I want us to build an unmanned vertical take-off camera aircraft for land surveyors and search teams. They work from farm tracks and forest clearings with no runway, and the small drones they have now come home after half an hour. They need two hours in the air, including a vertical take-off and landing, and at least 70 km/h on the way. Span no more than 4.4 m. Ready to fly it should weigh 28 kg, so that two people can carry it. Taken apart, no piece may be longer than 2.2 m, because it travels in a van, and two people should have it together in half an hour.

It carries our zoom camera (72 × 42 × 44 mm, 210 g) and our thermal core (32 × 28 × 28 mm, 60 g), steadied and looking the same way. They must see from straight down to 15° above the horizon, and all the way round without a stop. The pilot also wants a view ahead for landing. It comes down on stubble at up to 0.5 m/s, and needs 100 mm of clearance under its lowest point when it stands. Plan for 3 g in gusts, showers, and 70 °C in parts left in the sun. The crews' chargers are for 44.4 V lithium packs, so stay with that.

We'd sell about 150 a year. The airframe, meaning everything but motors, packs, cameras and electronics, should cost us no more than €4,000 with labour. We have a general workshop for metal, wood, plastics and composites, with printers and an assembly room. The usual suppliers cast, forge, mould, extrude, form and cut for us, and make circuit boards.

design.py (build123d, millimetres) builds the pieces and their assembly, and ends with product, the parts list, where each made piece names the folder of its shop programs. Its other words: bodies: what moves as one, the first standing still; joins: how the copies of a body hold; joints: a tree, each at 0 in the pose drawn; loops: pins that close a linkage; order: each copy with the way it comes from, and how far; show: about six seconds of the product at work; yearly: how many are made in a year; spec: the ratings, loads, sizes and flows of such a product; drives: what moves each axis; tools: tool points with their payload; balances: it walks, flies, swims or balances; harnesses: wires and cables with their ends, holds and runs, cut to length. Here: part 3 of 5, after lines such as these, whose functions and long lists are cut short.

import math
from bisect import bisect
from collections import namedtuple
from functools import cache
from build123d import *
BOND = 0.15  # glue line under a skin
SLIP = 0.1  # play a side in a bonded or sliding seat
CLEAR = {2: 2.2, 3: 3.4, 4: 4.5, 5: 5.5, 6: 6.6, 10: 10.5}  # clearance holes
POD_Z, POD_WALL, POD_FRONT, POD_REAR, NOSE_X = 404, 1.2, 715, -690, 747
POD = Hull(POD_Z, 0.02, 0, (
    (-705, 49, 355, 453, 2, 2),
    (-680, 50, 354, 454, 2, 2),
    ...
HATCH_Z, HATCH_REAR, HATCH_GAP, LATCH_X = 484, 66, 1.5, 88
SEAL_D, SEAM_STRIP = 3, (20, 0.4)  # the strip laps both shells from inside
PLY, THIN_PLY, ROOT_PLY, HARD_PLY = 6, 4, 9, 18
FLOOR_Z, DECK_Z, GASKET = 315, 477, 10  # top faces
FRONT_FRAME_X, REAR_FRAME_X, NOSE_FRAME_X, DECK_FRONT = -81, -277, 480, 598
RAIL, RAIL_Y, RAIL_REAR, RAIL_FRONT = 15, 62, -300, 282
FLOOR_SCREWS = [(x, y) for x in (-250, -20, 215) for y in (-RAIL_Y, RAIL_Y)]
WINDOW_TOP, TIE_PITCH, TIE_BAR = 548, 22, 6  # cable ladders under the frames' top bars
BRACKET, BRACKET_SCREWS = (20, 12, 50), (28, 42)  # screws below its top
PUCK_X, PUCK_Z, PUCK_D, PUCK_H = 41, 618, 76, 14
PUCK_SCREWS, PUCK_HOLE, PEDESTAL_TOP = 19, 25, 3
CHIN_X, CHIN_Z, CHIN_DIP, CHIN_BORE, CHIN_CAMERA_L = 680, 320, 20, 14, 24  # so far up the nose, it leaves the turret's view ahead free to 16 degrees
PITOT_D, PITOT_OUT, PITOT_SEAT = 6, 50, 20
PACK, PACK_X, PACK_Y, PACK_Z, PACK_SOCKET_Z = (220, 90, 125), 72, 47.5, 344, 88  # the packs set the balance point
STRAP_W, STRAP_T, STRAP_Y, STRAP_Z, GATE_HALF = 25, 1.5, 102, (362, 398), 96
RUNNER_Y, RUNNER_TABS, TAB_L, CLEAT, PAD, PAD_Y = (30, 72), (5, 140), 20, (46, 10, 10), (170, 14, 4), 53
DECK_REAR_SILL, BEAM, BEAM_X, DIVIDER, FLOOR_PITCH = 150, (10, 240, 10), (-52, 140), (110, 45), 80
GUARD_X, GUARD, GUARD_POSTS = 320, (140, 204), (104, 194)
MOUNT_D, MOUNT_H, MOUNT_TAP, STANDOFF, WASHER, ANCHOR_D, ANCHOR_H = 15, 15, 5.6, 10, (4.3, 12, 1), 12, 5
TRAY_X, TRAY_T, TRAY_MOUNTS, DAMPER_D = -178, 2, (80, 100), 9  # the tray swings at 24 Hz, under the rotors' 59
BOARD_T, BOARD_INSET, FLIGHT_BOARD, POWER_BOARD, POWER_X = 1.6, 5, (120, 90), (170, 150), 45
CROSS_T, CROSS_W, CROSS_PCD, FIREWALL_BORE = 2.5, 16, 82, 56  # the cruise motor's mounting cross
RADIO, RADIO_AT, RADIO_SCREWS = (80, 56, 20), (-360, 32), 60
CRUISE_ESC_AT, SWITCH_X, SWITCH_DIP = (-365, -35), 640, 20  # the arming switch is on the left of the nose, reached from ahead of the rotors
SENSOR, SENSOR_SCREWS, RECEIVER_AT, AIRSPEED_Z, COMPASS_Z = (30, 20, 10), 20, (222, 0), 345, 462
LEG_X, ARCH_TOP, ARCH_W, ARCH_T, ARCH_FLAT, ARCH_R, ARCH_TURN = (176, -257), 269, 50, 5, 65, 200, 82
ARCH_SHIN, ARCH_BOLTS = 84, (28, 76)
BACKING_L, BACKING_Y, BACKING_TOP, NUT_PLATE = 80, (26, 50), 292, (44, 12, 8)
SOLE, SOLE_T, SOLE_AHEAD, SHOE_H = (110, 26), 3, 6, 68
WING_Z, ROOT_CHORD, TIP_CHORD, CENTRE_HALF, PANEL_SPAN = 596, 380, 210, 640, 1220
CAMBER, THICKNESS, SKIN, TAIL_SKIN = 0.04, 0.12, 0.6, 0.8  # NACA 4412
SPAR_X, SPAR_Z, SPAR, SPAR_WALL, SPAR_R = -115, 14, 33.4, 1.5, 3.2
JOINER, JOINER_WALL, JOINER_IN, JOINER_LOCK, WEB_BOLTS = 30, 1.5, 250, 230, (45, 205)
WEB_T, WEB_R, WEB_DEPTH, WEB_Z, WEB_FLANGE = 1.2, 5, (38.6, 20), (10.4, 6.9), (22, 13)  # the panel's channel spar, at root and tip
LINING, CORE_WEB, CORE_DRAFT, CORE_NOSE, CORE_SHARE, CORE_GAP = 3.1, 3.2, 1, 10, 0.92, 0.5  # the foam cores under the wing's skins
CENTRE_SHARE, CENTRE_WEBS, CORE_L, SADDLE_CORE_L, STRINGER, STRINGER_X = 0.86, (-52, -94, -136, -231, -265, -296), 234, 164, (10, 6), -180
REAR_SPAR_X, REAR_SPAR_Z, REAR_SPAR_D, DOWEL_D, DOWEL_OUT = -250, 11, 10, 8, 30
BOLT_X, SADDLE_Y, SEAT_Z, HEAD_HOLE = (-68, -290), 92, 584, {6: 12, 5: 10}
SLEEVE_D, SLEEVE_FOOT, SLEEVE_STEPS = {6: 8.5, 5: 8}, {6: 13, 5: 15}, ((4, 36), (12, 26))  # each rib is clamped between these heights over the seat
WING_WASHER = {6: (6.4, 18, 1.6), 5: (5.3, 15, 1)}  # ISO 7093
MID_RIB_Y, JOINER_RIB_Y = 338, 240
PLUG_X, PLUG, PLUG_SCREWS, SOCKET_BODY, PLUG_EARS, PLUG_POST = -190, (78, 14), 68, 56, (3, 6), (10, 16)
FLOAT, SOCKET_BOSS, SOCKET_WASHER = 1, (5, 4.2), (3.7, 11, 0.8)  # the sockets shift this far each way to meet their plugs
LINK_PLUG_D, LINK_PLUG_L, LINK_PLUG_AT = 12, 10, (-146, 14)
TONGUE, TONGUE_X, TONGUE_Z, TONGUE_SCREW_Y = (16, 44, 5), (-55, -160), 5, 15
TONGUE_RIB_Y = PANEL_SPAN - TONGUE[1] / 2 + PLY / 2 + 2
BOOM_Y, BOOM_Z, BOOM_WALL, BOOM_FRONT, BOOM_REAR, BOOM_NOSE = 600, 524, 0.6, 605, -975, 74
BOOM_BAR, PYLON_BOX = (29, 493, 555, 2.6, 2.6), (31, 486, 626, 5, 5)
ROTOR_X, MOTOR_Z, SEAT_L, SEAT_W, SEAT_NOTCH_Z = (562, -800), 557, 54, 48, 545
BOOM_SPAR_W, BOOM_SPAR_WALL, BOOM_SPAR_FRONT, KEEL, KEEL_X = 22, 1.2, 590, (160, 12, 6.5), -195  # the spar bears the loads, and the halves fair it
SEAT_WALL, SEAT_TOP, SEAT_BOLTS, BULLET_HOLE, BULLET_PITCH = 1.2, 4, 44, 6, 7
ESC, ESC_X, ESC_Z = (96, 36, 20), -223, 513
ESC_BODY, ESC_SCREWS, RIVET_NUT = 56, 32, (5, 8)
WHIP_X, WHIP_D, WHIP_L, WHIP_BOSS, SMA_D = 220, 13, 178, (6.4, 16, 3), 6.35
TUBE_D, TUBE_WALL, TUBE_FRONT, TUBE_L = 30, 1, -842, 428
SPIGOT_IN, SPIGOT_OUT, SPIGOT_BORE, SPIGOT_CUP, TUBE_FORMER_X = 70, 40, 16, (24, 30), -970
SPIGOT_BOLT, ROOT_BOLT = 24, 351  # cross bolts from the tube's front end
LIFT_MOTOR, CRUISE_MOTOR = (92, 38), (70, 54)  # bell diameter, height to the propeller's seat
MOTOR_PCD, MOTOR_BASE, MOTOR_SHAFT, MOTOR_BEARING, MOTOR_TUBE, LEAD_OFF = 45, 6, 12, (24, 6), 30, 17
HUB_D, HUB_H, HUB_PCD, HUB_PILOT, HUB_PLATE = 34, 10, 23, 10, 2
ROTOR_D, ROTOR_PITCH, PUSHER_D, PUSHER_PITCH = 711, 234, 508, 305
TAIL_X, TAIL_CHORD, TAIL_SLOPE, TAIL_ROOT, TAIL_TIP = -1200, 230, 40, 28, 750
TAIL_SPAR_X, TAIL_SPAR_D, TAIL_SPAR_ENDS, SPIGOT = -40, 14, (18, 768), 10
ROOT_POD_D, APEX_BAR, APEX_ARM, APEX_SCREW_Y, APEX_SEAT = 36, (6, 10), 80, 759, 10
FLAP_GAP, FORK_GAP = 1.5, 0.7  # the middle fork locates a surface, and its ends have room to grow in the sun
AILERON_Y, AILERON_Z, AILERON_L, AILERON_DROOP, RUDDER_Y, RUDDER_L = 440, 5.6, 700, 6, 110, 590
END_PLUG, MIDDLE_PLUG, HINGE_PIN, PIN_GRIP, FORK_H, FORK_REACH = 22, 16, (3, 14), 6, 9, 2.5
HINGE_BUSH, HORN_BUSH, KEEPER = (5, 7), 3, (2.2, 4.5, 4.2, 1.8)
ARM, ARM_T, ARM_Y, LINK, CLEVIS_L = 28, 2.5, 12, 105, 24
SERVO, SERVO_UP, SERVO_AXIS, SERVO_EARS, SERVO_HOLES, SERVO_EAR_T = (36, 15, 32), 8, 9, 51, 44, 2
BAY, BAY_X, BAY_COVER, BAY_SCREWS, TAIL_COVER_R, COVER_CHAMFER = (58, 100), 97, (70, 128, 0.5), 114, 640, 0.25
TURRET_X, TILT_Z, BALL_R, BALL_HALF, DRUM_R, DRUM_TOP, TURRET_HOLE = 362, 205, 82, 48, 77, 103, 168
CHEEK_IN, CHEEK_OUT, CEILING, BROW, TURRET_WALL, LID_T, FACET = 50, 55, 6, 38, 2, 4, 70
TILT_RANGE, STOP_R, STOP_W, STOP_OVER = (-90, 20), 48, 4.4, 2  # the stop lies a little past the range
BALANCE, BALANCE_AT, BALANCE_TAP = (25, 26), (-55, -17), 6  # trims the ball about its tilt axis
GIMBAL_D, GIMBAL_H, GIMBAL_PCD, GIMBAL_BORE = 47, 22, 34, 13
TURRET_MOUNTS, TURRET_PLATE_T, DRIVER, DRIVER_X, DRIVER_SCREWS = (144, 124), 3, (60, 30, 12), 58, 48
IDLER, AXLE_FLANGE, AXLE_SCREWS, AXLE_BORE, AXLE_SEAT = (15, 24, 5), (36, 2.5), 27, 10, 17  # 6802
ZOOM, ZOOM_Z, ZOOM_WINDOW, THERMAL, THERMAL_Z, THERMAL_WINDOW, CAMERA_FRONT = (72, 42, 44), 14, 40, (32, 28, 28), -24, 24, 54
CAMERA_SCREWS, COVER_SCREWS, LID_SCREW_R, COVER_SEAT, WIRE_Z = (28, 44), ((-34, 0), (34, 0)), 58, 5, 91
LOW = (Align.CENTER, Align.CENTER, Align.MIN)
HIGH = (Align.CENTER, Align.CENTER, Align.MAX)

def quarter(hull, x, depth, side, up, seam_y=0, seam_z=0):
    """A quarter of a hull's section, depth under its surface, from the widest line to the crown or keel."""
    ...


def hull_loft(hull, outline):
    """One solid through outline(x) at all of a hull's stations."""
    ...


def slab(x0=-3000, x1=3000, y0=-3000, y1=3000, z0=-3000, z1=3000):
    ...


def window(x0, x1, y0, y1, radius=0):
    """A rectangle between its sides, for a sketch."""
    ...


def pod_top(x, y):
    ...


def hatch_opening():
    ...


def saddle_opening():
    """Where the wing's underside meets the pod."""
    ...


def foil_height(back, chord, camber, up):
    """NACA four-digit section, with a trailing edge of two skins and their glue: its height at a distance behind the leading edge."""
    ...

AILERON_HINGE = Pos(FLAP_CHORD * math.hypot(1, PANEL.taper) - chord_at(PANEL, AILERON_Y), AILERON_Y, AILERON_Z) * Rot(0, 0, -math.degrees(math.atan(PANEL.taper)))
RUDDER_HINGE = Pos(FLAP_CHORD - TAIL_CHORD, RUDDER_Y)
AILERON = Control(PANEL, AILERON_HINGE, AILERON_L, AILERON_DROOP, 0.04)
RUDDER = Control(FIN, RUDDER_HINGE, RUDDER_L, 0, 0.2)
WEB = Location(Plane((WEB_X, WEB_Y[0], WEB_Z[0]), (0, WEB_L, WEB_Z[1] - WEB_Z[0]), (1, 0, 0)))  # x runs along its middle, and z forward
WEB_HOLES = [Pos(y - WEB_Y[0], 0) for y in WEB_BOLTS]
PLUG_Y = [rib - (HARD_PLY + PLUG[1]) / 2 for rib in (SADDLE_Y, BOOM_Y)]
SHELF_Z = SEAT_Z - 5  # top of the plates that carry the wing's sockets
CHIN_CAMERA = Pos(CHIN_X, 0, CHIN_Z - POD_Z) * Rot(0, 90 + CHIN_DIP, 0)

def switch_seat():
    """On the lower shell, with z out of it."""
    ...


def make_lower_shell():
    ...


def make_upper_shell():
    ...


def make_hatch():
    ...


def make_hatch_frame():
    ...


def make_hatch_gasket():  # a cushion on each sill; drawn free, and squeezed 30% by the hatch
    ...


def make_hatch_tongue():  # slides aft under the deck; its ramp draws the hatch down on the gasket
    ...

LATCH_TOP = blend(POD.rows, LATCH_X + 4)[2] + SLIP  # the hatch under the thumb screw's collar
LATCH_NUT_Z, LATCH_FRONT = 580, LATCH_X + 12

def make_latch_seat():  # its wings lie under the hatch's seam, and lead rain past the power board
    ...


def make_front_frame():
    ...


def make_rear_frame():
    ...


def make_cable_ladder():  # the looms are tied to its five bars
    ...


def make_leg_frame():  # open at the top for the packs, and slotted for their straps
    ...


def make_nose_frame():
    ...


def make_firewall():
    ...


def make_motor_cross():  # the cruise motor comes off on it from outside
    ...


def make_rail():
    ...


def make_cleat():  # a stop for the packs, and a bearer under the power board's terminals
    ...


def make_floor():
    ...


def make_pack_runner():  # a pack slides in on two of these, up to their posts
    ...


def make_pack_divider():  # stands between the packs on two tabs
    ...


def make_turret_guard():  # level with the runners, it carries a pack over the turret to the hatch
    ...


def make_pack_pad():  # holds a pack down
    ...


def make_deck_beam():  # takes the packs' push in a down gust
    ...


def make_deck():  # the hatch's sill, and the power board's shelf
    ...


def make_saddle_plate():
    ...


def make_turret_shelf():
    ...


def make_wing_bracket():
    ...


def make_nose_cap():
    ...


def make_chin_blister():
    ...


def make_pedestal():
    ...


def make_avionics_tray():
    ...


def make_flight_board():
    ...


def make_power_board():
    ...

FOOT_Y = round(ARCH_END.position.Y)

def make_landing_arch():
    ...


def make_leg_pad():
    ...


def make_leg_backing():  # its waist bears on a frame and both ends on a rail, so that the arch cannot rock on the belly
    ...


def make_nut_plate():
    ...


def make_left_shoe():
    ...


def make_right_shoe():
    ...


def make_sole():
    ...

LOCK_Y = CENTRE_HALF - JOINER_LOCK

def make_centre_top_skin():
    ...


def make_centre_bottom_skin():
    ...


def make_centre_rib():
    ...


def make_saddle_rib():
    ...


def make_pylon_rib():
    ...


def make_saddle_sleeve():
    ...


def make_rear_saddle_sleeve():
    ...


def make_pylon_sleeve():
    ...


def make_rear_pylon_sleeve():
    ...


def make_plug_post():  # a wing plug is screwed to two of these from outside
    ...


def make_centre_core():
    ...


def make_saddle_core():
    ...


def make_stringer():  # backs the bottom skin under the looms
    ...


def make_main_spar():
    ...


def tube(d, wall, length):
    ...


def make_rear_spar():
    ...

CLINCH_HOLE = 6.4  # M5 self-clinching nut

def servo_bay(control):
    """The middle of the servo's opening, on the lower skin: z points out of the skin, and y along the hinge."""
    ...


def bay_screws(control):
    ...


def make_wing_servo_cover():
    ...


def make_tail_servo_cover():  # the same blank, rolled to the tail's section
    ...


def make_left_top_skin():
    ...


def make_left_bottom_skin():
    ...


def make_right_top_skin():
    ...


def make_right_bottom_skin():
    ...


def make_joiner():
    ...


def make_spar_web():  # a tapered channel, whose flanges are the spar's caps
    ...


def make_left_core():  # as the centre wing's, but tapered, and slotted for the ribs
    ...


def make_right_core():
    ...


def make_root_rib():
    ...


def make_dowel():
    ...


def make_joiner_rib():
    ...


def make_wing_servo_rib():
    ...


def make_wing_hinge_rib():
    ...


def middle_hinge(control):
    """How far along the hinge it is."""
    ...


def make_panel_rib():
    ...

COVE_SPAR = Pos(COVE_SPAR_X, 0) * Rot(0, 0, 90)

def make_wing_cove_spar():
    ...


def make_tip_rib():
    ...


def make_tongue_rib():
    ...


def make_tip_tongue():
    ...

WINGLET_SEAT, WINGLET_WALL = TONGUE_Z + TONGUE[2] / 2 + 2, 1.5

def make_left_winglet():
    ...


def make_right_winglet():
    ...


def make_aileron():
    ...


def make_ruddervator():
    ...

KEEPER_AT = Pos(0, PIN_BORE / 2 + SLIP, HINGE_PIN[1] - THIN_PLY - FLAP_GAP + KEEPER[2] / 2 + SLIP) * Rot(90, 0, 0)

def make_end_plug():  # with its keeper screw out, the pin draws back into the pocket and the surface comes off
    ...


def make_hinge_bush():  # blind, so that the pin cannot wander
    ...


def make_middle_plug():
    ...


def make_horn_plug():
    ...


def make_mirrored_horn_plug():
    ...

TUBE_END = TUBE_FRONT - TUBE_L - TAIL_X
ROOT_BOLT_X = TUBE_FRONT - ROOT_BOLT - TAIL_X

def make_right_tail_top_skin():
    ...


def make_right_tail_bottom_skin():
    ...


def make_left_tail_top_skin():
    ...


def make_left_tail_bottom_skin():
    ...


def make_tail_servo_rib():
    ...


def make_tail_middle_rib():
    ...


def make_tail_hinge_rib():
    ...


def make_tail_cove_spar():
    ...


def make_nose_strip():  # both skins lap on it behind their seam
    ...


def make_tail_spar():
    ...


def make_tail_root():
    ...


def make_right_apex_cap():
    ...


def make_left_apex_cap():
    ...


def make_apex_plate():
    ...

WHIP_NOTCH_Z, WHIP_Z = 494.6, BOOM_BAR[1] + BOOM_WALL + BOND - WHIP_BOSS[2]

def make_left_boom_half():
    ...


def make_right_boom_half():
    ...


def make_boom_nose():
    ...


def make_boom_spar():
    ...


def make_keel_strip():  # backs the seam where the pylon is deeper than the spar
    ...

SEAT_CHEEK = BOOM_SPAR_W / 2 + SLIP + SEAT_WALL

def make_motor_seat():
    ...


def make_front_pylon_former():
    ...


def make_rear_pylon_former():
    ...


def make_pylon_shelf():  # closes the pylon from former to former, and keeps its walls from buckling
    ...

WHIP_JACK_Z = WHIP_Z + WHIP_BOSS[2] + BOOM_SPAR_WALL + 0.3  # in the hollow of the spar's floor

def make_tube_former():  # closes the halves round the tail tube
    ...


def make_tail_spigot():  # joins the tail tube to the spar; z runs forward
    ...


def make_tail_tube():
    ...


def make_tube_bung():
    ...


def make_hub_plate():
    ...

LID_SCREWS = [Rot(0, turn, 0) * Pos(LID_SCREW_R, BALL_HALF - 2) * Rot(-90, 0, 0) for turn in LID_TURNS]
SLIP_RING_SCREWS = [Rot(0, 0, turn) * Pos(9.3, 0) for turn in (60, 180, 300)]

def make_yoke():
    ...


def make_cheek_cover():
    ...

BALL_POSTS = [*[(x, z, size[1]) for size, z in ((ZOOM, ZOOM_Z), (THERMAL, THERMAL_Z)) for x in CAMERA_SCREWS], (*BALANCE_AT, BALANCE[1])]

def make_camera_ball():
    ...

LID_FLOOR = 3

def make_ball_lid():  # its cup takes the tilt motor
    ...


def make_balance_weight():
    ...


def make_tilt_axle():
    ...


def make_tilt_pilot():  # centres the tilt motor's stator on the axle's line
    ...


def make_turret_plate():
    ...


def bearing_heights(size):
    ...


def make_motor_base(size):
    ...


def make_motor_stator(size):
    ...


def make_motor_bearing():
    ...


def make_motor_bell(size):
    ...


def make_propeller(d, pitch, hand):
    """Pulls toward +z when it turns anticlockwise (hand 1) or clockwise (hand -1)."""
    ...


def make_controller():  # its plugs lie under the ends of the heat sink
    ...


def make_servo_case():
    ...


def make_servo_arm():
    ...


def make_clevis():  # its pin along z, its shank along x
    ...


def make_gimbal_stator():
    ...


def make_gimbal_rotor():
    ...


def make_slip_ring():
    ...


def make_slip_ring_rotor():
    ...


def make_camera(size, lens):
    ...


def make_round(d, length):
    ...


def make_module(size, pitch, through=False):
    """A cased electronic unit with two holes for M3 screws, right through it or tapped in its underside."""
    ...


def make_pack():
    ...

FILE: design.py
def make_strap():  # across both packs' fronts, with an eye round each post of the leg frame
    rear, front = LEG_X[0] - PLY / 2, PACK_X + PACK[0] / 2
    with BuildPart() as strap:
        with BuildSketch():
            add(window(rear - STRAP_T, front + STRAP_T, GATE_HALF - STRAP_T, STRAP_Y + STRAP_T, STRAP_T))
            add(window(rear, front, GATE_HALF, STRAP_Y), mode=Mode.SUBTRACT)
            add(window(front, front + STRAP_T, 0, STRAP_Y))
            mirror(about=Plane.XZ)
        extrude(amount=STRAP_W / 2, both=True)
    return strap.part


def make_seam_strip():
    def outline(x):
        outer, inner = ([edge @ (SEAM_STRIP[0] / 4 * k / edge.length) for k in range(3)]
                        for edge in (quarter(POD, x, POD_WALL + BOND + depth, 1, -1) for depth in (0, SEAM_STRIP[1])))
        lower = [*outer, *inner[::-1]]
        return Wire.make_polygon([*lower, *[Vector(p.X, p.Y, -p.Z) for p in lower[-2:0:-1]]])
    with BuildPart() as strip:
        add(hull_loft(POD, outline))
        add(slab(POD_REAR + PLY + 1, POD_FRONT - 7), mode=Mode.INTERSECT)
    return strip.part


def under_shell(spot, depth):
    """The point over a spot that lies so deep under the upper shell's surface."""
    x, y, _ = spot
    top = pod_top(x, y)
    slant = math.hypot(0.01, pod_top(x + 0.01, y) - top, pod_top(x, y + 0.01) - top) / 0.01
    return Vector(x, y, max(top - depth * slant, HATCH_Z + POD_WALL - depth))


def bead(opening, centre):
    """Sponge cord round an opening, butted at the rear; centre(spot, inward) places it beside each spot of the rim."""
    rim, steps = opening.outer_wire(), 64
    turn = Vector(0, 0, math.copysign(1, (rim % 0).cross(opening.center() - rim @ 0).Z))
    shares = [(k + 0.01) / (steps + 0.02) for k in range(steps + 1)]
    path = Edge.make_spline([centre(rim @ share, turn.cross(rim % share)) for share in shares])
    with BuildPart() as cord:
        with BuildSketch(Plane(path @ 0, z_dir=path % 0)):
            Circle(SEAL_D / 2)
        sweep(path=Wire([path.trim(k / 8, (k + 1) / 8) for k in range(8)]))
    return cord.part


def make_hatch_seal():  # under the hatch's seam from one wing of the latch seat to the other, and squeezed 25%
    with BuildPart() as seal:
        add(bead(hatch_opening(), lambda spot, inward: under_shell(spot + inward * 1.3, POD_WALL + SEAL_D / 4)))
        split(bisect_by=Plane.YZ.offset(LATCH_FRONT))
    return seal.part


def make_saddle_seal():  # squeezed 30% in the nip between pod and wing
    def nip(spot, inward, squeezed=0.7 * SEAL_D / 2):
        def squeeze(step):
            centre = under_shell(spot - inward * step / 50, -squeezed)
            return centre.Z + squeezed - WING_Z - foil_height(min(max(-centre.X, 0), ROOT_CHORD), ROOT_CHORD, CAMBER, -1)
        return under_shell(spot - inward * bisect(range(1000), 0, key=lambda step: -squeeze(step)) / 50, -squeezed)
    return bead(saddle_opening(), nip)


def make_puck():
    with BuildPart() as puck:
        Cylinder(PUCK_D / 2, PUCK_H, align=LOW)
        fillet(puck.edges().sort_by(Axis.Z)[-1], 8)
        fillet(puck.edges().sort_by(Axis.Z)[0], 4)
        with GridLocations(0, PUCK_SCREWS, 1, 2):
            Hole(1.5, 6)
    return puck.part


def make_whip():
    with BuildPart() as whip:
        Cylinder(WHIP_D / 2, WHIP_L, align=HIGH)
        fillet(whip.edges().sort_by(Axis.Z)[0], 5)
        with Locations((0, 0, -14)):
            Torus(WHIP_D / 2 + 1, 2.5, mode=Mode.SUBTRACT)
        Hole(SMA_D / 2, 8)
    return whip.part


def make_whip_jack():  # SMA bulkhead jack, 1/4-36
    with BuildPart() as jack:
        with BuildSketch():
            RegularPolygon(4, 6, major_radius=False)
        extrude(amount=9)
        Cylinder(SMA_D / 2, WHIP_JACK_Z - WHIP_Z + 7, align=HIGH)
    return jack.part


PITOT_IN = 48


def make_pitot():
    with BuildPart() as pitot:
        Cylinder(PITOT_D / 2, PITOT_IN, align=HIGH)
        Cylinder(PITOT_D / 2, PITOT_OUT, align=LOW)
        fillet(pitot.edges().sort_by(Axis.Z)[-1], 1.8)
        Hole(0.8)
    return pitot.part


SOCKET_DEEP = 12


def make_wing_plug():  # origin on the mating face
    with BuildPart() as plug:
        add(slab(-PLUG[0] / 2, PLUG[0] / 2, -PLUG[1] / 2 + SLIP, PLUG[1] / 2 - SLIP, *PLUG_EARS))
        with Locations((0, 0, BOND)):
            Box(SOCKET_BODY, PLUG[1] - 2, SOCKET_DEEP - BOND, align=LOW)
            Box(SOCKET_BODY - 6, 8, 7, align=HIGH)
        chamfer(plug.edges().group_by(Axis.Z)[0], 1.5)
        with GridLocations(PLUG_SCREWS, 0, 2, 1):
            Hole(CLEAR[3] / 2)
    return plug.part


def make_wing_socket():  # its screws tighten on the bosses, and leave it free on the plate
    with BuildPart() as socket:
        Box(*PLUG, SEAT_Z - SHELF_Z, align=HIGH)
        Box(SOCKET_BODY, PLUG[1] - 2, SOCKET_DEEP, align=HIGH)
        Box(SOCKET_BODY - 5.8, 8.2, 7, align=HIGH, mode=Mode.SUBTRACT)
        with Locations((0, 0, SHELF_Z - SEAT_Z)), GridLocations(PLUG_SCREWS, 0, 2, 1):
            Cylinder(SOCKET_BOSS[0] / 2, SOCKET_BOSS[1], align=HIGH)
            Hole(1.5)
    return socket.part


def make_link_plug():  # origin on the mating face
    with BuildPart() as plug:
        Cylinder(LINK_PLUG_D / 2, LINK_PLUG_L, align=LOW)
        Cylinder(4, 5, align=HIGH)
        chamfer(plug.edges().sort_by(Axis.Z)[0], 0.8)
    return plug.part


def make_link_socket():
    with BuildPart() as socket:
        Cylinder(LINK_PLUG_D / 2, LINK_PLUG_L, align=HIGH)
        Hole(4.1, 5.5)
    return socket.part


def make_rubber_mount():
    with BuildPart() as mount:
        Cylinder(MOUNT_D / 2, MOUNT_H, align=LOW)
        with Locations((0, 0, 0), (0, 0, MOUNT_H)):
            Hole(2, MOUNT_TAP)
    return mount.part


def make_damper():
    with BuildPart() as damper:
        Cylinder(DAMPER_D / 2, MOUNT_H, align=LOW)
        with Locations((0, 0, MOUNT_H / 2)):
            Torus(DAMPER_D / 2 + 2, 3.5, mode=Mode.SUBTRACT)
        with Locations((0, 0, 0), (0, 0, MOUNT_H)):
            Hole(1.5, 5)
    return damper.part


def make_arming_switch():
    with BuildPart() as switch:
        Box(13, 12, 14, align=HIGH)
        Cylinder(3, 9, align=LOW)
        Cylinder(1.4, 19, align=LOW)
    return switch.part


# ---------------------------------------------------------------- Fasteners

CAP_HEAD = {2: 3.8, 3: 5.5, 4: 7, 5: 8.5, 6: 10}
NUT_FLATS = {3: 5.5, 4: 7, 5: 8, 6: 10, 10: 16}


def make_screw(d, length, head, height, crown):
    with BuildPart() as screw:
        Cylinder(head / 2, height, align=LOW)
        fillet(screw.edges().sort_by(Axis.Z)[-1], crown)
        Cylinder(d / 2, length, align=HIGH)
        with BuildSketch(Plane.XY.offset(height)):
            RegularPolygon(0.4 * d, 6)
        extrude(amount=-height / 2, mode=Mode.SUBTRACT)
    return screw.part


@cache
def make_cap_screw(d, length):  # ISO 4762
    return make_screw(d, length, CAP_HEAD[d], d, d / 10)


@cache
def make_button_screw(d, length):  # ISO 7380
    return make_screw(d, length, 1.9 * d, 0.55 * d, 0.45 * d)


@cache
def make_tapping_screw(length):
    return make_screw(2.9, length, 5.6, 2.2, 1)


def make_thumb_screw():
    with BuildPart() as screw:
        Cylinder(2, 12, align=HIGH)
        Cylinder(4, 5, align=LOW)
        with Locations((0, 0, 5)):
            Cylinder(8, 3.5, align=LOW)
        chamfer(screw.edges().sort_by(Axis.Z)[-1], 0.6)
    return screw.part


@cache
def make_nut(d, height):
    with BuildPart() as nut:
        with BuildSketch():
            RegularPolygon(NUT_FLATS[d] / 2, 6, major_radius=False)
            Circle(d / 2, mode=Mode.SUBTRACT)
        extrude(amount=height)
    return nut.part


def make_insert(d, length):
    with BuildPart() as insert:
        Cylinder((d + 1) / 2, length, align=HIGH)
        Hole(d / 2)
    return insert.part


def make_anchor_nut():
    with BuildPart() as nut:
        Cylinder(ANCHOR_D / 2, 1, align=LOW)
        with BuildSketch():
            RegularPolygon(NUT_FLATS[3] / 2, 6, major_radius=False)
        extrude(amount=ANCHOR_H)
        Hole(1.5)
    return nut.part


def make_washer(size):
    bore, d, thickness = size
    return tube(d, (d - bore) / 2, thickness)


def make_rivet_nut():  # as set
    with BuildPart() as nut:
        Cylinder(RIVET_NUT[0] / 2, RIVET_NUT[1], align=HIGH)
        Cylinder(3, 0.4, align=LOW)
        Hole(1.5)
    return nut.part


def make_clinch_nut():
    with BuildPart() as nut:
        Cylinder(4.35, 2, align=LOW)
        Cylinder(CLINCH_HOLE / 2, 0.9, align=HIGH)
        Hole(2.5)
    return nut.part


ROD_L = 75


def make_pushrod():
    with BuildPart() as rod:
        Cylinder(1.5, ROD_L, align=HIGH)
    return rod.part


# ---------------------------------------------------------------- Places

# Turns that point a piece's z that way
DOWN, FORE, AFT, LEFT, RIGHT = Rot(180, 0, 0), Rot(0, 90, 0), Rot(0, -90, 0), Rot(-90, 0, 0), Rot(90, 0, 0)


def across(place):
    """The same place on the other side of the aircraft."""
    plane = Plane(place)
    origin, x_dir, z_dir = (Vector(v.X, -v.Y, v.Z) for v in (plane.origin, plane.x_dir, plane.z_dir))
    return Location(Plane(origin, x_dir, z_dir))


def both(*lefts):
    return [*lefts, *map(across, lefts)]


def on_fins(*places):
    """Places on the right tail panel, for both panels, the left one first."""
    return both(*[across(RIGHT_FIN * place) for place in places])


def corners(place, length, width=0):
    return [place * Pos(x, y) for x in (-length / 2, length / 2) for y in sorted({-width / 2, width / 2})]


def circle(place, pcd):
    return [place * Rot(0, 0, turn) * Pos(pcd / 2, 0) for turn in (45, 135, 225, 315)]


def board_posts(x, z, size):
    return corners(Pos(x, 0, z), size[0] - 2 * BOARD_INSET, size[1] - 2 * BOARD_INSET)


ON_POD, WING, TURRET = Pos(0, 0, POD_Z), Pos(0, 0, WING_Z), Pos(TURRET_X, 0, TILT_Z)
LEFT_PANEL, LEFT_BOOM = Pos(0, CENTRE_HALF, WING_Z), Pos(0, BOOM_Y, BOOM_Z)
RIGHT_FIN = Pos(TAIL_X, -BOOM_Y, BOOM_Z) * Rot(TAIL_SLOPE, 0, 0)
APEX = Pos(TAIL_X + TAIL_SPAR_X, 0, BOOM_Z + BOOM_Y * math.tan(math.radians(TAIL_SLOPE)))
APEX_CAP = RIGHT_FIN * Pos(0, TAIL_TIP) * Rot(-TAIL_SLOPE, 0, 0)
TUBE = Pos(TUBE_FRONT - TAIL_X, 0) * AFT
MOUNT_TOP, GUARD_POST = FLOOR_Z + MOUNT_H, PACK_Z - THIN_PLY - FLOOR_Z
FLIGHT_Z, POWER_Z = MOUNT_TOP + TRAY_T + STANDOFF, DECK_Z + STANDOFF
LIFT_MOTORS = both(*[Pos(x, BOOM_Y, MOTOR_Z) for x in ROTOR_X])
MOTOR_SEATS = both(*[LEFT_BOOM * Pos(x, 0) * Rot(0, 0, turn) for x, turn in zip(ROTOR_X, (0, 180))])  # y points to the side where the motor's leads run
PUSHER = Pos(POD_REAR - CROSS_T, 0, POD_Z) * AFT
HUBS = [place * Pos(0, 0, LIFT_MOTOR[1]) for place in LIFT_MOTORS] + [PUSHER * Pos(0, 0, CRUISE_MOTOR[1])]
CONTROLLERS = [Pos(ESC_X, y, ESC_Z) * Rot(0, 0, turn) * RIGHT * Pos(0, 0, BOOM_SPAR_W / 2) for y in (BOOM_Y, -BOOM_Y) for turn in (180, 0)]

CRUISE_CONTROLLER, DATA_RADIO, RECEIVER = (Pos(*place, FLOOR_Z) for place in (CRUISE_ESC_AT, RADIO_AT, RECEIVER_AT))
FLOOR_ANCHORS = corners(CRUISE_CONTROLLER, ESC_SCREWS) + corners(DATA_RADIO, RADIO_SCREWS) + corners(RECEIVER, SENSOR_SCREWS)
AIRSPEED, COMPASS = (Pos(NOSE_FRAME_X + THIN_PLY / 2, 0, z) * FORE * Rot(0, 0, 90) for z in (AIRSPEED_Z, COMPASS_Z))
ARMING_SWITCH = ON_POD * switch_seat() * Pos(0, 0, -POD_WALL - 0.3)
TURRET_TOP = Pos(TURRET_X, 0, MOUNT_TOP + TURRET_PLATE_T)
TURRET_DRIVER = TURRET_TOP * Pos(DRIVER_X, 0) * Rot(0, 0, 90)
PAN_MOTOR, TILT_MOTOR = Pos(TURRET_X, 0, MOUNT_TOP) * DOWN, TURRET * Pos(0, CHEEK_IN) * RIGHT
TILT_STOP = TURRET * Pos(0, CHEEK_OUT, -STOP_R) * LEFT
WING_PLUGS = both(*[Pos(PLUG_X, y, SEAT_Z) for y in PLUG_Y])
LINK_PLUGS = both(LEFT_PANEL * Pos(LINK_PLUG_AT[0], 0, LINK_PLUG_AT[1]) * LEFT) + on_fins(Pos(TUBE_END, 0) * AFT)
SADDLE_SEATS, PYLON_SEATS = (both(*[Pos(x, y, SEAT_Z) for x in BOLT_X]) for y in (SADDLE_Y, BOOM_Y))
SADDLE_TOPS, PYLON_TOPS = ([seat * Pos(0, 0, top) for seat, (_, top) in zip(seats, 2 * SLEEVE_STEPS)] for seats in (SADDLE_SEATS, PYLON_SEATS))
PLUG_ENDS = [place for plug in WING_PLUGS for place in corners(plug, PLUG_SCREWS)]
SOCKET_FEET = [place * Pos(0, 0, SHELF_Z - SEAT_Z - SOCKET_BOSS[1]) * DOWN for place in PLUG_ENDS]
CORE_BAYS = both(*[WING * Pos(0, MID_RIB_Y + side * ((THIN_PLY + CORE_L) / 2 + CORE_GAP)) for side in (-1, 1)])
STRINGER_AT = Pos(STRINGER_X, 0, foil_height(STRINGER[0] / 2 - STRINGER_X, ROOT_CHORD, CAMBER, -1) + SKIN - BOND)
BRACKET_SEATS = both(*[Pos(x, SADDLE_Y, SEAT_Z - drop) * turn for x, turn in ((FRONT_FRAME_X - PLY / 2, AFT), (REAR_FRAME_X + PLY / 2, FORE)) for drop in BRACKET_SCREWS])
WING_HINGE = LEFT_PANEL * AILERON_HINGE
SERVO_AT = Pos(LINK, 0) * LEFT
SERVO_SCREWS = corners(SERVO_AT * Pos(SERVO_AXIS - SERVO[0] / 2, 0), SERVO_HOLES)
CLEVISES = Pos(0, ARM_Y, -ARM) * LEFT, Pos(LINK, ARM_Y, -ARM) * LEFT * Rot(0, 0, 180)


def on_surfaces(places):
    """The places(control) of both ailerons and then of both ruddervators."""
    return both(*[LEFT_PANEL * place for place in places(AILERON)]) + on_fins(*places(RUDDER))


def on_controls(*places, along=lambda control: 0):
    """Places at the servo's end of each hinge, or so far along it."""
    return on_surfaces(lambda control: [control.hinge * Rot(0, -control.droop, 0) * Pos(0, along(control)) * place for place in places])


def far_hinge(control):
    return control.length


HORNS, MIDDLES, TIPS = on_controls(Pos(0, FLAP_GAP) * LEFT), on_controls(LEFT, along=middle_hinge), on_controls(Pos(0, -FLAP_GAP) * RIGHT, along=far_hinge)
FLAP_STARTS = [place for horn, middle in zip(HORNS, MIDDLES) for place in (horn * Pos(0, 0, END_PLUG), middle * Pos(0, 0, MIDDLE_PLUG / 2))]
POCKETS = [place * Rot(0, 0, 180 * (k in (1, 2))) for k, place in enumerate(HORNS + TIPS)]  # each hinge pin's pocket opens toward -y
SERVO_BAYS = on_surfaces(lambda control: [servo_bay(control) * Pos(0, 0, control.cover_gap)])


def at(places, piece):
    return [place * piece for place in places]


if __name__ == "__main__":
    assembly = Compound(children=[
        ON_POD * make_lower_shell(),  # Lower shell-1
        ON_POD * make_upper_shell(),  # Upper shell-1
        *at([ON_POD, ON_POD * DOWN], make_seam_strip()),  # Seam strip
        Pos() * make_hatch_seal(),  # Hatch seal-1
        Pos() * make_saddle_seal(),  # Saddle seal-1
        ON_POD * make_nose_cap(),  # Nose cap-1
        ON_POD * CHIN_CAMERA * make_chin_blister(),  # Chin blister-1
        ON_POD * make_latch_seat(),  # Latch seat-1
        Pos(LATCH_X, 0, LATCH_NUT_Z) * make_insert(4, 8),  # Latch insert-1
        ON_POD * make_hatch(),  # Hatch-1
        Pos(0, 0, HATCH_Z) * make_hatch_frame(),  # Hatch frame-1
        Pos(DECK_FRONT, 0, DECK_Z) * make_hatch_tongue(),  # Hatch tongue-1
        *at(both(Pos(0, 0, DECK_Z + GASKET / 2) * LEFT), make_hatch_gasket()),  # Hatch gasket
        Pos(LATCH_X, 0, LATCH_TOP) * make_thumb_screw(),  # Thumb screw-1
        Pos(FRONT_FRAME_X, 0) * make_front_frame(),  # Front frame-1
        Pos(REAR_FRAME_X, 0) * make_rear_frame(),  # Rear frame-1
        Pos(LEG_X[0], 0) * make_leg_frame(),  # Leg frame-1
        Pos(NOSE_FRAME_X, 0) * make_nose_frame(),  # Nose frame-1
        Pos(POD_REAR, 0, POD_Z) * make_firewall(),  # Firewall-1
        *at(both(Pos(RAIL_REAR, RAIL_Y, FLOOR_Z - THIN_PLY - RAIL / 2)), make_rail()),  # Rail
        Pos(0, 0, FLOOR_Z) * make_floor(),  # Floor-1
        *at([Pos(x, y, FLOOR_Z) for x, y in FLOOR_SCREWS], make_tapping_screw(16)),  # Floor screw
        *at(both(*[Pos(0, y) for y in RUNNER_Y]), make_pack_runner()),  # Pack runner
        Pos(PACK_X, 0, FLOOR_Z) * make_pack_divider(),  # Pack divider-1
        *at(corners(Pos(POWER_X, 0, DECK_Z - THIN_PLY) * DOWN, 3 * CLEAT[0], 2 * PACK_Y + PACK[1] + CLEAT[1] + 1)
            + [Pos(GUARD_X + (GUARD[0] - CLEAT[1]) / 2, 0, PACK_Z) * Rot(0, 0, 90), Pos(BEAM_X[1] - (BEAM[0] + CLEAT[0]) / 2 - SLIP, 0, DECK_Z)], make_cleat()),  # Cleat
        *at(both(Pos(POWER_X + 10, PAD_Y, PACK_Z + PACK[2])), make_pack_pad()),  # Pack pad
        *at([Pos(x, 0, DECK_Z) for x in BEAM_X], make_deck_beam()),  # Deck beam
        Pos(GUARD_X, 0, PACK_Z) * make_turret_guard(),  # Turret guard-1
        *at(corners(Pos(GUARD_X, 0, FLOOR_Z), *GUARD_POSTS), make_nut(3, GUARD_POST)),  # Guard post
        *at(corners(Pos(GUARD_X, 0, FLOOR_Z - THIN_PLY) * DOWN, *GUARD_POSTS) + corners(Pos(GUARD_X, 0, PACK_Z), *GUARD_POSTS), make_button_screw(3, 10)),  # Guard screw
        Pos(0, 0, DECK_Z) * make_deck(),  # Deck-1
        Pos(0, 0, SHELF_Z) * make_saddle_plate(),  # Saddle plate-1
        *at([Pos(x, 0, WINDOW_TOP) for x in (FRONT_FRAME_X, REAR_FRAME_X)], make_cable_ladder()),  # Cable ladder
        Pos(0, 0, FLOOR_Z) * make_turret_shelf(),  # Turret shelf-1
        *at(SADDLE_SEATS, make_wing_bracket()),  # Wing bracket
        *at(BRACKET_SEATS, make_washer(WASHER)),  # Bracket washer
        *at([place * Pos(0, 0, WASHER[2]) for place in BRACKET_SEATS], make_button_screw(4, 16)),  # Bracket screw
        Pos(PUCK_X, 0, PUCK_Z) * make_pedestal(),  # Pedestal-1
        Pos(PUCK_X, 0, PUCK_Z) * make_puck(),  # Navigation antenna-1
        *at(both(Pos(PUCK_X, PUCK_SCREWS / 2, PUCK_Z - PEDESTAL_TOP) * DOWN), make_button_screw(3, 8)),  # Antenna screw
        Pos(NOSE_X, 0, POD_Z) * FORE * make_pitot(),  # Pitot-1
        ON_POD * CHIN_CAMERA * DOWN * make_round(CHIN_BORE, CHIN_CAMERA_L),  # Landing camera-1

        *at(both(Pos(PACK_X, PACK_Y, PACK_Z)), make_pack()),  # Battery pack
        *at([Pos(0, 0, z) for z in STRAP_Z], make_strap()),  # Battery strap
        *at(corners(Pos(TURRET_X, 0, FLOOR_Z), *TURRET_MOUNTS), make_rubber_mount()),  # Rubber mount
        *at(corners(Pos(TRAY_X, 0, FLOOR_Z), *TRAY_MOUNTS), make_damper()),  # Tray damper
        *at(corners(Pos(TRAY_X, 0, FLOOR_Z - THIN_PLY) * DOWN, *TRAY_MOUNTS), make_button_screw(3, 8)),  # Damper screw
        *at(corners(Pos(TRAY_X, 0, MOUNT_TOP + TRAY_T), *TRAY_MOUNTS), make_button_screw(3, 6)),  # Tray screw
        *at(corners(TURRET_TOP, *TURRET_MOUNTS) + corners(Pos(TURRET_X, 0, FLOOR_Z - THIN_PLY) * DOWN, *TURRET_MOUNTS), make_button_screw(4, 8)),  # Mount screw
        Pos(TRAY_X, 0, MOUNT_TOP) * make_avionics_tray(),  # Avionics tray-1
        Pos(TRAY_X, 0, FLIGHT_Z) * make_flight_board(),  # Flight board-1
        Pos(POWER_X, 0, POWER_Z) * make_power_board(),  # Power board-1
        *at(board_posts(TRAY_X, FLIGHT_Z - STANDOFF, FLIGHT_BOARD) + board_posts(POWER_X, DECK_Z, POWER_BOARD), make_nut(3, STANDOFF)),  # Standoff
        *at(board_posts(TRAY_X, FLIGHT_Z + BOARD_T, FLIGHT_BOARD) + board_posts(POWER_X, POWER_Z + BOARD_T, POWER_BOARD)
            + [place * DOWN for place in board_posts(TRAY_X, MOUNT_TOP, FLIGHT_BOARD)], make_button_screw(3, 6)),  # Board screw
        *at([place * DOWN for place in board_posts(POWER_X, DECK_Z - THIN_PLY, POWER_BOARD)], make_button_screw(3, 8)),  # Deck screw
        ARMING_SWITCH * make_arming_switch(),  # Arming switch-1
        ON_POD * switch_seat() * make_nut(6, 3.2),  # Switch nut-1
        DATA_RADIO * make_module(RADIO, RADIO_SCREWS, through=True),  # Data radio-1
        RECEIVER * make_module(SENSOR, SENSOR_SCREWS, through=True),  # Receiver-1
        *at(corners(CRUISE_CONTROLLER * Pos(0, 0, ESC[2]), ESC_SCREWS) + corners(DATA_RADIO * Pos(0, 0, RADIO[2]), RADIO_SCREWS), make_cap_screw(3, 30)),  # Equipment screw
        *at(corners(RECEIVER * Pos(0, 0, SENSOR[2]), SENSOR_SCREWS), make_button_screw(3, 20)),  # Receiver screw
        *at([place * Pos(0, 0, -THIN_PLY) * DOWN for place in FLOOR_ANCHORS], make_anchor_nut()),  # Floor nut
        AIRSPEED * make_module(SENSOR, SENSOR_SCREWS),  # Airspeed sensor-1
        COMPASS * make_module(SENSOR, SENSOR_SCREWS),  # Compass-1
        *at(corners(AIRSPEED * Pos(0, 0, -THIN_PLY) * DOWN, SENSOR_SCREWS) + corners(TURRET_DRIVER * Pos(0, 0, -TURRET_PLATE_T) * DOWN, DRIVER_SCREWS)
            + corners(COMPASS * Pos(0, 0, -THIN_PLY) * DOWN, SENSOR_SCREWS), make_button_screw(3, 8)),  # Module screw

        *at([Pos(x, 0, ARCH_TOP) for x in LEG_X], make_landing_arch()),  # Landing arch
        *at([Pos(x, 0, ARCH_TOP) for x in LEG_X], make_leg_pad()),  # Leg pad
        *at([Pos(x, 0) * Rot(0, 0, turn) for x in LEG_X for turn in (0, 180)], make_leg_backing()),  # Leg backing
        *at([Pos(x, side * ARCH_BOLTS[1] / 2, BACKING_TOP) for x in LEG_X for side in (1, -1)], make_nut_plate()),  # Nut plate
        *at([place for x in LEG_X for place in corners(Pos(x, 0, ARCH_TOP - ARCH_T) * DOWN, *ARCH_BOLTS)], make_button_screw(5, 30)),  # Arch screw
        *at([Pos(x, FOOT_Y, SOLE_T) for x in LEG_X], make_left_shoe()),  # Left shoe
        *at([Pos(x, -FOOT_Y, SOLE_T) for x in LEG_X], make_right_shoe()),  # Right shoe
        *at(both(*[Pos(x + SOLE_AHEAD, FOOT_Y) for x in LEG_X]), make_sole()),  # Sole

        WING * make_centre_top_skin(),  # Centre top skin-1
        WING * make_centre_bottom_skin(),  # Centre bottom skin-1
        WING * Pos(SPAR_X, 0, SPAR_Z) * make_main_spar(),  # Main spar-1
        WING * Pos(REAR_SPAR_X, -CENTRE_HALF, REAR_SPAR_Z) * LEFT * make_rear_spar(),  # Rear spar-1
        *at(both(WING * Pos(0, SADDLE_Y)), make_saddle_rib()),  # Saddle rib
        *at(both(WING * Pos(0, BOOM_Y)), make_pylon_rib()),  # Pylon rib
        *at(both(WING * Pos(0, MID_RIB_Y)) + both(LEFT_PANEL * Pos(0, -THIN_PLY / 2)), make_centre_rib()),  # Centre rib
        *at(CORE_BAYS, make_centre_core()),  # Centre core
        WING * make_saddle_core(),  # Saddle core-1
        *at([bay * STRINGER_AT for bay in CORE_BAYS], make_stringer()),  # Stringer
        *at(SADDLE_SEATS[::2], make_saddle_sleeve()),  # Saddle sleeve
        *at(SADDLE_SEATS[1::2], make_rear_saddle_sleeve()),  # Rear saddle sleeve
        *at(PYLON_SEATS[::2], make_pylon_sleeve()),  # Pylon sleeve
        *at(PYLON_SEATS[1::2], make_rear_pylon_sleeve()),  # Rear pylon sleeve
        *at(SADDLE_TOPS, make_washer(WING_WASHER[6])),  # Saddle washer
        *at(PYLON_TOPS, make_washer(WING_WASHER[5])),  # Pylon washer
        *at([place * Pos(0, 0, WING_WASHER[6][2]) for place in SADDLE_TOPS[::2]], make_cap_screw(6, 50)),  # Wing bolt
        *at([place * Pos(0, 0, WING_WASHER[6][2]) for place in SADDLE_TOPS[1::2]], make_cap_screw(6, 40)),  # Rear wing bolt
        *at([place * Pos(0, 0, WING_WASHER[5][2]) for place in PYLON_TOPS[::2]], make_cap_screw(5, 50)),  # Pylon bolt
        *at([place * Pos(0, 0, WING_WASHER[5][2]) for place in PYLON_TOPS[1::2]], make_cap_screw(5, 40)),  # Rear pylon bolt
        *at(WING_PLUGS, make_wing_plug()),  # Wing plug
        *at([place * Pos(0, 0, PLUG_EARS[1]) for place in PLUG_ENDS], make_plug_post()),  # Plug post
        *at([place * Pos(0, 0, PLUG_EARS[0]) * DOWN for place in PLUG_ENDS], make_tapping_screw(16)),  # Plug screw
        *at(WING_PLUGS, make_wing_socket()),  # Wing socket
        *at(SOCKET_FEET, make_washer(SOCKET_WASHER)),  # Socket washer
        *at([place * Pos(0, 0, SOCKET_WASHER[2]) for place in SOCKET_FEET], make_button_screw(3, 8)),  # Socket screw
        *at(LINK_PLUGS, make_link_plug()),  # Servo plug
        *at(LINK_PLUGS, make_link_socket()),  # Servo socket

        LEFT_PANEL * make_left_top_skin(),  # Left top skin-1
        LEFT_PANEL * make_left_bottom_skin(),  # Left bottom skin-1
        across(LEFT_PANEL) * make_right_top_skin(),  # Right top skin-1
        across(LEFT_PANEL) * make_right_bottom_skin(),  # Right bottom skin-1
        LEFT_PANEL * make_left_core(),  # Left core-1
        across(LEFT_PANEL) * make_right_core(),  # Right core-1
        *at(both(LEFT_PANEL * Pos(SPAR_X, 0, SPAR_Z)), make_joiner()),  # Joiner
        *at(both(WING * Pos(SPAR_X, LOCK_Y, SPAR_Z - JOINER / 2 + JOINER_WALL)), make_clinch_nut()),  # Joiner nut
        *at(both(WING * Pos(SPAR_X, LOCK_Y, SPAR_Z - SPAR / 2) * DOWN), make_button_screw(5, 8)),  # Joiner screw
        *at(both(LEFT_PANEL * WEB), make_spar_web()),  # Spar web
        *at(both(*[LEFT_PANEL * WEB * hole * Pos(0, 0, -JOINER_WALL) * DOWN for hole in WEB_HOLES]), make_cap_screw(4, 10)),  # Web bolt
        *at(both(*[LEFT_PANEL * WEB * hole * Pos(0, 0, WEB_T) for hole in WEB_HOLES]), make_nut(4, 5)),  # Web nut
        *at(both(LEFT_PANEL * Pos(0, ROOT_PLY / 2)), make_root_rib()),  # Root rib
        *at(both(LEFT_PANEL * Pos(REAR_SPAR_X, 0, REAR_SPAR_Z) * RIGHT), make_dowel()),  # Dowel
        *at(both(LEFT_PANEL * Pos(0, JOINER_RIB_Y)), make_joiner_rib()),  # Joiner rib
        *at(both(WING_HINGE * Pos(0, -THIN_PLY / 2)), make_wing_servo_rib()),  # Wing servo rib
        *at(both(WING_HINGE * Pos(0, middle_hinge(AILERON))), make_panel_rib()),  # Panel rib
        *at(both(WING_HINGE * Pos(0, AILERON_L + THIN_PLY / 2)), make_wing_hinge_rib()),  # Wing hinge rib
        *at(both(WING_HINGE * COVE_SPAR), make_wing_cove_spar()),  # Wing cove spar
        *at(both(LEFT_PANEL * Pos(0, TONGUE_RIB_Y)), make_tongue_rib()),  # Tongue rib
        *at(both(LEFT_PANEL * Pos(0, PANEL_SPAN - PLY / 2)), make_tip_rib()),  # Tip rib
        *at(both(*[LEFT_PANEL * Pos(x, PANEL_SPAN, TONGUE_Z) for x in TONGUE_X]), make_tip_tongue()),  # Tip tongue
        LEFT_PANEL * Pos(0, PANEL_SPAN) * make_left_winglet(),  # Left winglet-1
        across(LEFT_PANEL * Pos(0, PANEL_SPAN)) * make_right_winglet(),  # Right winglet-1
        *at(both(*[LEFT_PANEL * Pos(x, PANEL_SPAN + TONGUE_SCREW_Y, WINGLET_SEAT) for x in TONGUE_X]), make_button_screw(3, 6)),  # Winglet screw

        *at(both(LEFT_BOOM), make_left_boom_half()),  # Left boom half
        *at(both(LEFT_BOOM), make_right_boom_half()),  # Right boom half
        *at(both(LEFT_BOOM * Pos(BOOM_FRONT + BOND, 0)), make_boom_nose()),  # Boom nose
        *at(both(LEFT_BOOM), make_boom_spar()),  # Boom spar
        *at(both(Pos(KEEL_X, BOOM_Y, BOOM_BAR[1] + BOOM_WALL)), make_keel_strip()),  # Keel strip
        *at(MOTOR_SEATS, make_motor_seat()),  # Motor seat
        *at([place for seat in MOTOR_SEATS for place in corners(seat * Pos(0, SEAT_CHEEK) * LEFT, SEAT_BOLTS)], make_button_screw(3, 30)),  # Seat bolt
        *at([place for seat in MOTOR_SEATS for place in corners(seat * Pos(0, -SEAT_CHEEK) * RIGHT, SEAT_BOLTS)], make_nut(3, 4)),  # Seat nut
        *at(both(LEFT_BOOM * Pos(BOLT_X[0], 0)), make_front_pylon_former()),  # Front pylon former
        *at(both(LEFT_BOOM * Pos(BOLT_X[1], 0)), make_rear_pylon_former()),  # Rear pylon former
        *at(both(Pos(PLUG_X, BOOM_Y, SHELF_Z - THIN_PLY / 2) * RIGHT), make_pylon_shelf()),  # Pylon shelf
        *at([place for controller in CONTROLLERS for place in corners(controller, ESC_SCREWS)], make_rivet_nut()),  # Rivet nut
        *at([*CONTROLLERS, CRUISE_CONTROLLER], make_controller()),  # Motor controller
        *at([place for controller in CONTROLLERS for place in corners(controller * Pos(0, 0, ESC[2]), ESC_SCREWS)], make_button_screw(3, 30)),  # Controller screw
        *at(both(Pos(WHIP_X, BOOM_Y, WHIP_Z)), make_washer(WHIP_BOSS)),  # Whip spacer
        *at(both(Pos(WHIP_X, BOOM_Y, WHIP_JACK_Z)), make_whip_jack()),  # Whip jack
        *at(both(Pos(WHIP_X, BOOM_Y, WHIP_Z)), make_whip()),  # Whip antenna
        *at(both(LEFT_BOOM * Pos(TUBE_FORMER_X, 0)), make_tube_former()),  # Tube former
        *at(both(LEFT_BOOM * Pos(TUBE_FRONT, 0) * FORE), make_tail_spigot()),  # Tail spigot
        *at(on_fins(TUBE), make_tail_tube()),  # Tail tube
        *at(LINK_PLUGS[2:], make_tube_bung()),  # Tube bung
        *at(on_fins(TUBE * Pos(TUBE_D / 2, 0, SPIGOT_BOLT) * FORE), make_cap_screw(4, 40)),  # Spigot bolt
        *at(on_fins(Pos(ROOT_BOLT_X, 0, ROOT_POD_D / 2 + 1)), make_cap_screw(4, 45)),  # Tail bolt
        *at(on_fins(TUBE * Pos(-TUBE_D / 2, 0, SPIGOT_BOLT) * AFT) + on_fins(Pos(ROOT_BOLT_X, 0, -ROOT_POD_D / 2 - 1) * DOWN), make_nut(4, 5)),  # Tail nut

        *at(LIFT_MOTORS, make_motor_base(LIFT_MOTOR)),  # Lift motor base
        *at(LIFT_MOTORS, make_motor_stator(LIFT_MOTOR)),  # Lift motor stator
        *at([place * Pos(0, 0, z) for place in LIFT_MOTORS for z in bearing_heights(LIFT_MOTOR)], make_motor_bearing()),  # Lift motor bearing
        *at(LIFT_MOTORS, make_motor_bell(LIFT_MOTOR)),  # Lift motor bell
        *at([place for motor in LIFT_MOTORS for place in circle(motor * Pos(0, 0, -SEAT_TOP) * DOWN, MOTOR_PCD)], make_cap_screw(4, 10)),  # Lift motor screw
        PUSHER * make_motor_base(CRUISE_MOTOR),  # Cruise motor base-1
        PUSHER * make_motor_stator(CRUISE_MOTOR),  # Cruise motor stator-1
        *at([PUSHER * Pos(0, 0, z) for z in bearing_heights(CRUISE_MOTOR)], make_motor_bearing()),  # Cruise motor bearing
        PUSHER * make_motor_bell(CRUISE_MOTOR),  # Cruise motor bell-1
        PUSHER * make_motor_cross(),  # Motor cross-1
        *at(circle(PUSHER * Pos(0, 0, -CROSS_T) * DOWN, MOTOR_PCD), make_button_screw(4, 8)),  # Cruise motor screw
        *at(circle(PUSHER, CROSS_PCD), make_button_screw(3, 14)),  # Cross screw
        *at(circle(PUSHER * Pos(0, 0, -CROSS_T - PLY) * DOWN, CROSS_PCD), make_anchor_nut()),  # Firewall nut
        *at([HUBS[0], HUBS[3]], make_propeller(ROTOR_D, ROTOR_PITCH, -1)),  # Clockwise rotor
        *at(HUBS[1:3], make_propeller(ROTOR_D, ROTOR_PITCH, 1)),  # Anticlockwise rotor
        HUBS[4] * Pos(0, 0, HUB_H) * DOWN * make_propeller(PUSHER_D, PUSHER_PITCH, 1),  # Pusher propeller-1
        *at([hub * Pos(0, 0, HUB_H) for hub in HUBS], make_hub_plate()),  # Hub plate
        *at([place for hub in HUBS for place in circle(hub * Pos(0, 0, HUB_H + HUB_PLATE), HUB_PCD)], make_cap_screw(3, 18)),  # Hub screw

        across(RIGHT_FIN) * make_left_tail_top_skin(),  # Left tail top skin-1
        across(RIGHT_FIN) * make_left_tail_bottom_skin(),  # Left tail bottom skin-1
        RIGHT_FIN * make_right_tail_top_skin(),  # Right tail top skin-1
        RIGHT_FIN * make_right_tail_bottom_skin(),  # Right tail bottom skin-1
        *at([across(RIGHT_FIN) * DOWN, RIGHT_FIN], make_tail_root()),  # Tail root
        *at(on_fins(Pos(TAIL_SPAR_X, TAIL_SPAR_ENDS[0]) * LEFT), make_tail_spar()),  # Tail spar
        *at(on_fins(RUDDER_HINGE * Pos(0, -THIN_PLY / 2)), make_tail_servo_rib()),  # Tail servo rib
        *at(on_fins(RUDDER_HINGE * Pos(0, middle_hinge(RUDDER))), make_tail_middle_rib()),  # Tail middle rib
        *at(on_fins(RUDDER_HINGE * Pos(0, RUDDER_L + THIN_PLY / 2)), make_tail_hinge_rib()),  # Tail hinge rib
        *at(on_fins(RUDDER_HINGE * COVE_SPAR), make_tail_cove_spar()),  # Tail cove spar
        *at(on_fins(Pos(0, RUDDER_Y + RUDDER_L / 2) * LEFT), make_nose_strip()),  # Nose strip
        across(APEX_CAP) * make_left_apex_cap(),  # Left apex cap-1
        APEX_CAP * make_right_apex_cap(),  # Right apex cap-1
        APEX * make_apex_plate(),  # Apex plate-1
        *at(on_fins(Pos(TAIL_SPAR_X, APEX_SCREW_Y, APEX_SEAT)), make_cap_screw(3, 12)),  # Apex screw

        *at(FLAP_STARTS[:4], make_aileron()),  # Aileron
        *at(FLAP_STARTS[4:], make_ruddervator()),  # Ruddervator
        *at([HORNS[0], HORNS[3]], make_horn_plug()),  # Horn plug
        *at(HORNS[1:3], make_mirrored_horn_plug()),  # Mirrored horn plug
        *at(MIDDLES, make_middle_plug()),  # Middle plug
        *at(TIPS, make_end_plug()),  # End plug
        *at([place * Pos(0, 0, -FLAP_GAP) for place in HORNS + TIPS], make_hinge_bush()),  # Hinge bush
        *at([place * KEEPER_AT for place in POCKETS], make_screw(*KEEPER, 0.7)),  # Keeper screw

        *at([place * Pos(0, 0, -ARM_T / 2) for place in on_controls(CLEVISES[0])], tube(HORN_BUSH, 0.45, ARM_T)),  # Horn bush
        *at([place * Pos(0, 0, -FLAP_GAP - THIN_PLY) for place in HORNS + TIPS]
            + [place * Pos(0, 0, -HINGE_PIN[1] / 2) for place in MIDDLES], make_round(*HINGE_PIN)),  # Hinge pin
        *at(on_controls(SERVO_AT), make_servo_case()),  # Servo case
        *at(on_controls(SERVO_AT * Rot(0, 0, 90)), make_servo_arm()),  # Servo arm
        *at(on_controls(*[place * Pos(0, 0, SERVO_EAR_T) for place in SERVO_SCREWS]), make_cap_screw(3, 12)),  # Servo screw
        *at(on_controls(*[place * Pos(0, 0, -THIN_PLY) * DOWN for place in SERVO_SCREWS]), make_nut(3, 4)),  # Servo nut
        *at(on_controls(*CLEVISES), make_clevis()),  # Clevis
        *at(on_controls(*[place * Pos(0, 0, 3.5) for place in CLEVISES]), make_cap_screw(2, 8)),  # Clevis screw
        *at(on_controls(Pos((LINK + ROD_L) / 2, ARM_Y, -ARM) * FORE), make_pushrod()),  # Pushrod
        *at(SERVO_BAYS[:2], make_wing_servo_cover()),  # Wing servo cover
        *at(SERVO_BAYS[2:], make_tail_servo_cover()),  # Tail servo cover
        *at([bay * Pos(0, side * BAY_SCREWS / 2, BAY_COVER[2]) for bay in SERVO_BAYS for side in (-1, 1)], make_button_screw(3, 8)),  # Servo cover screw
        *at(on_surfaces(lambda control: [place * Pos(0, 0, -control.surface.skin - BOND) * DOWN for place in bay_screws(control)]), make_anchor_nut()),  # Skin nut

        Pos(TURRET_X, 0, MOUNT_TOP) * make_turret_plate(),  # Turret plate-1
        TURRET_DRIVER * make_module(DRIVER, DRIVER_SCREWS),  # Turret driver-1
        *at([PAN_MOTOR, TILT_MOTOR], make_gimbal_stator()),  # Gimbal stator
        *at([PAN_MOTOR, TILT_MOTOR], make_gimbal_rotor()),  # Gimbal rotor
        *at(circle(TURRET_TOP, GIMBAL_PCD) + circle(TILT_MOTOR * Pos(0, 0, GIMBAL_H + LID_FLOOR), GIMBAL_PCD), make_button_screw(3, 8)),  # Gimbal screw
        *at(circle(PAN_MOTOR * Pos(0, 0, GIMBAL_H + CEILING), GIMBAL_PCD) + circle(TURRET * Pos(0, CHEEK_OUT) * LEFT, GIMBAL_PCD), make_button_screw(3, 10)),  # Yoke screw
        TURRET_TOP * make_slip_ring(),  # Slip ring-1
        TURRET_TOP * make_slip_ring_rotor(),  # Slip ring rotor-1
        *at([TURRET_TOP * Pos(0, 0, 2) * place for place in SLIP_RING_SCREWS], make_cap_screw(2, 4)),  # Slip ring screw
        TURRET * make_yoke(),  # Yoke-1
        *at([TURRET, TURRET * Rot(0, 0, 180)], make_cheek_cover()),  # Cheek cover
        *at(both(*[TURRET * Pos(x, CHEEK_OUT + COVER_SEAT, z) * LEFT for x, z in COVER_SCREWS]), make_button_screw(3, 10)),  # Cover screw
        *at(both(*[TURRET * Pos(x, CHEEK_OUT, z) * LEFT for x, z in COVER_SCREWS]) + corners(TURRET * Pos(0, -CHEEK_OUT) * RIGHT, AXLE_SCREWS) + [TILT_STOP],
            make_insert(3, 5)),  # Yoke insert
        TILT_STOP * make_button_screw(3, 10),  # Stop screw-1
        TURRET * Pos(0, -CHEEK_OUT) * LEFT * make_tilt_axle(),  # Tilt axle-1
        TURRET * Pos(0, CHEEK_OUT) * RIGHT * make_tilt_pilot(),  # Tilt pilot-1
        *at(corners(TURRET * Pos(0, -CHEEK_OUT - AXLE_FLANGE[1]) * RIGHT, AXLE_SCREWS), make_button_screw(3, 8)),  # Axle screw
        TURRET * Pos(0, -BALL_HALF) * LEFT * tube(17.9, 1.45, IDLER[2]),  # Tilt bearing inner-1
        TURRET * Pos(0, -BALL_HALF) * LEFT * tube(IDLER[1], 3, IDLER[2]),  # Tilt bearing outer-1
        TURRET * make_camera_ball(),  # Camera ball-1
        TURRET * make_ball_lid(),  # Ball lid-1
        *at([TURRET * place for place in LID_SCREWS], make_tapping_screw(9.5)),  # Lid screw
        TURRET * Pos(0, 0, ZOOM_Z) * make_camera(ZOOM, ZOOM_WINDOW),  # Zoom camera-1
        TURRET * Pos(0, 0, THERMAL_Z) * make_camera(THERMAL, THERMAL_WINDOW),  # Thermal camera-1
        TURRET * Pos(BALANCE_AT[0], -BALANCE[1] / 2, BALANCE_AT[1]) * LEFT * make_balance_weight(),  # Balance weight-1
        *at([TURRET * Pos(x, -width / 2 - 4, z) * RIGHT for x, z, width in BALL_POSTS], make_cap_screw(3, 8)),  # Camera screw
        TURRET * Pos(FACET, 0, ZOOM_Z) * AFT * make_round(ZOOM_WINDOW, 2),  # Zoom window-1
        TURRET * Pos(FACET, 0, THERMAL_Z) * AFT * make_round(THERMAL_WINDOW, 2),  # Thermal window-1
    ])


# ---------------------------------------------------------------- Pieces

PITCH = {2: 0.4, 3: 0.5, 4: 0.7, 5: 0.8, 6: 1, 10: 1.5, SMA_D: 0.706}
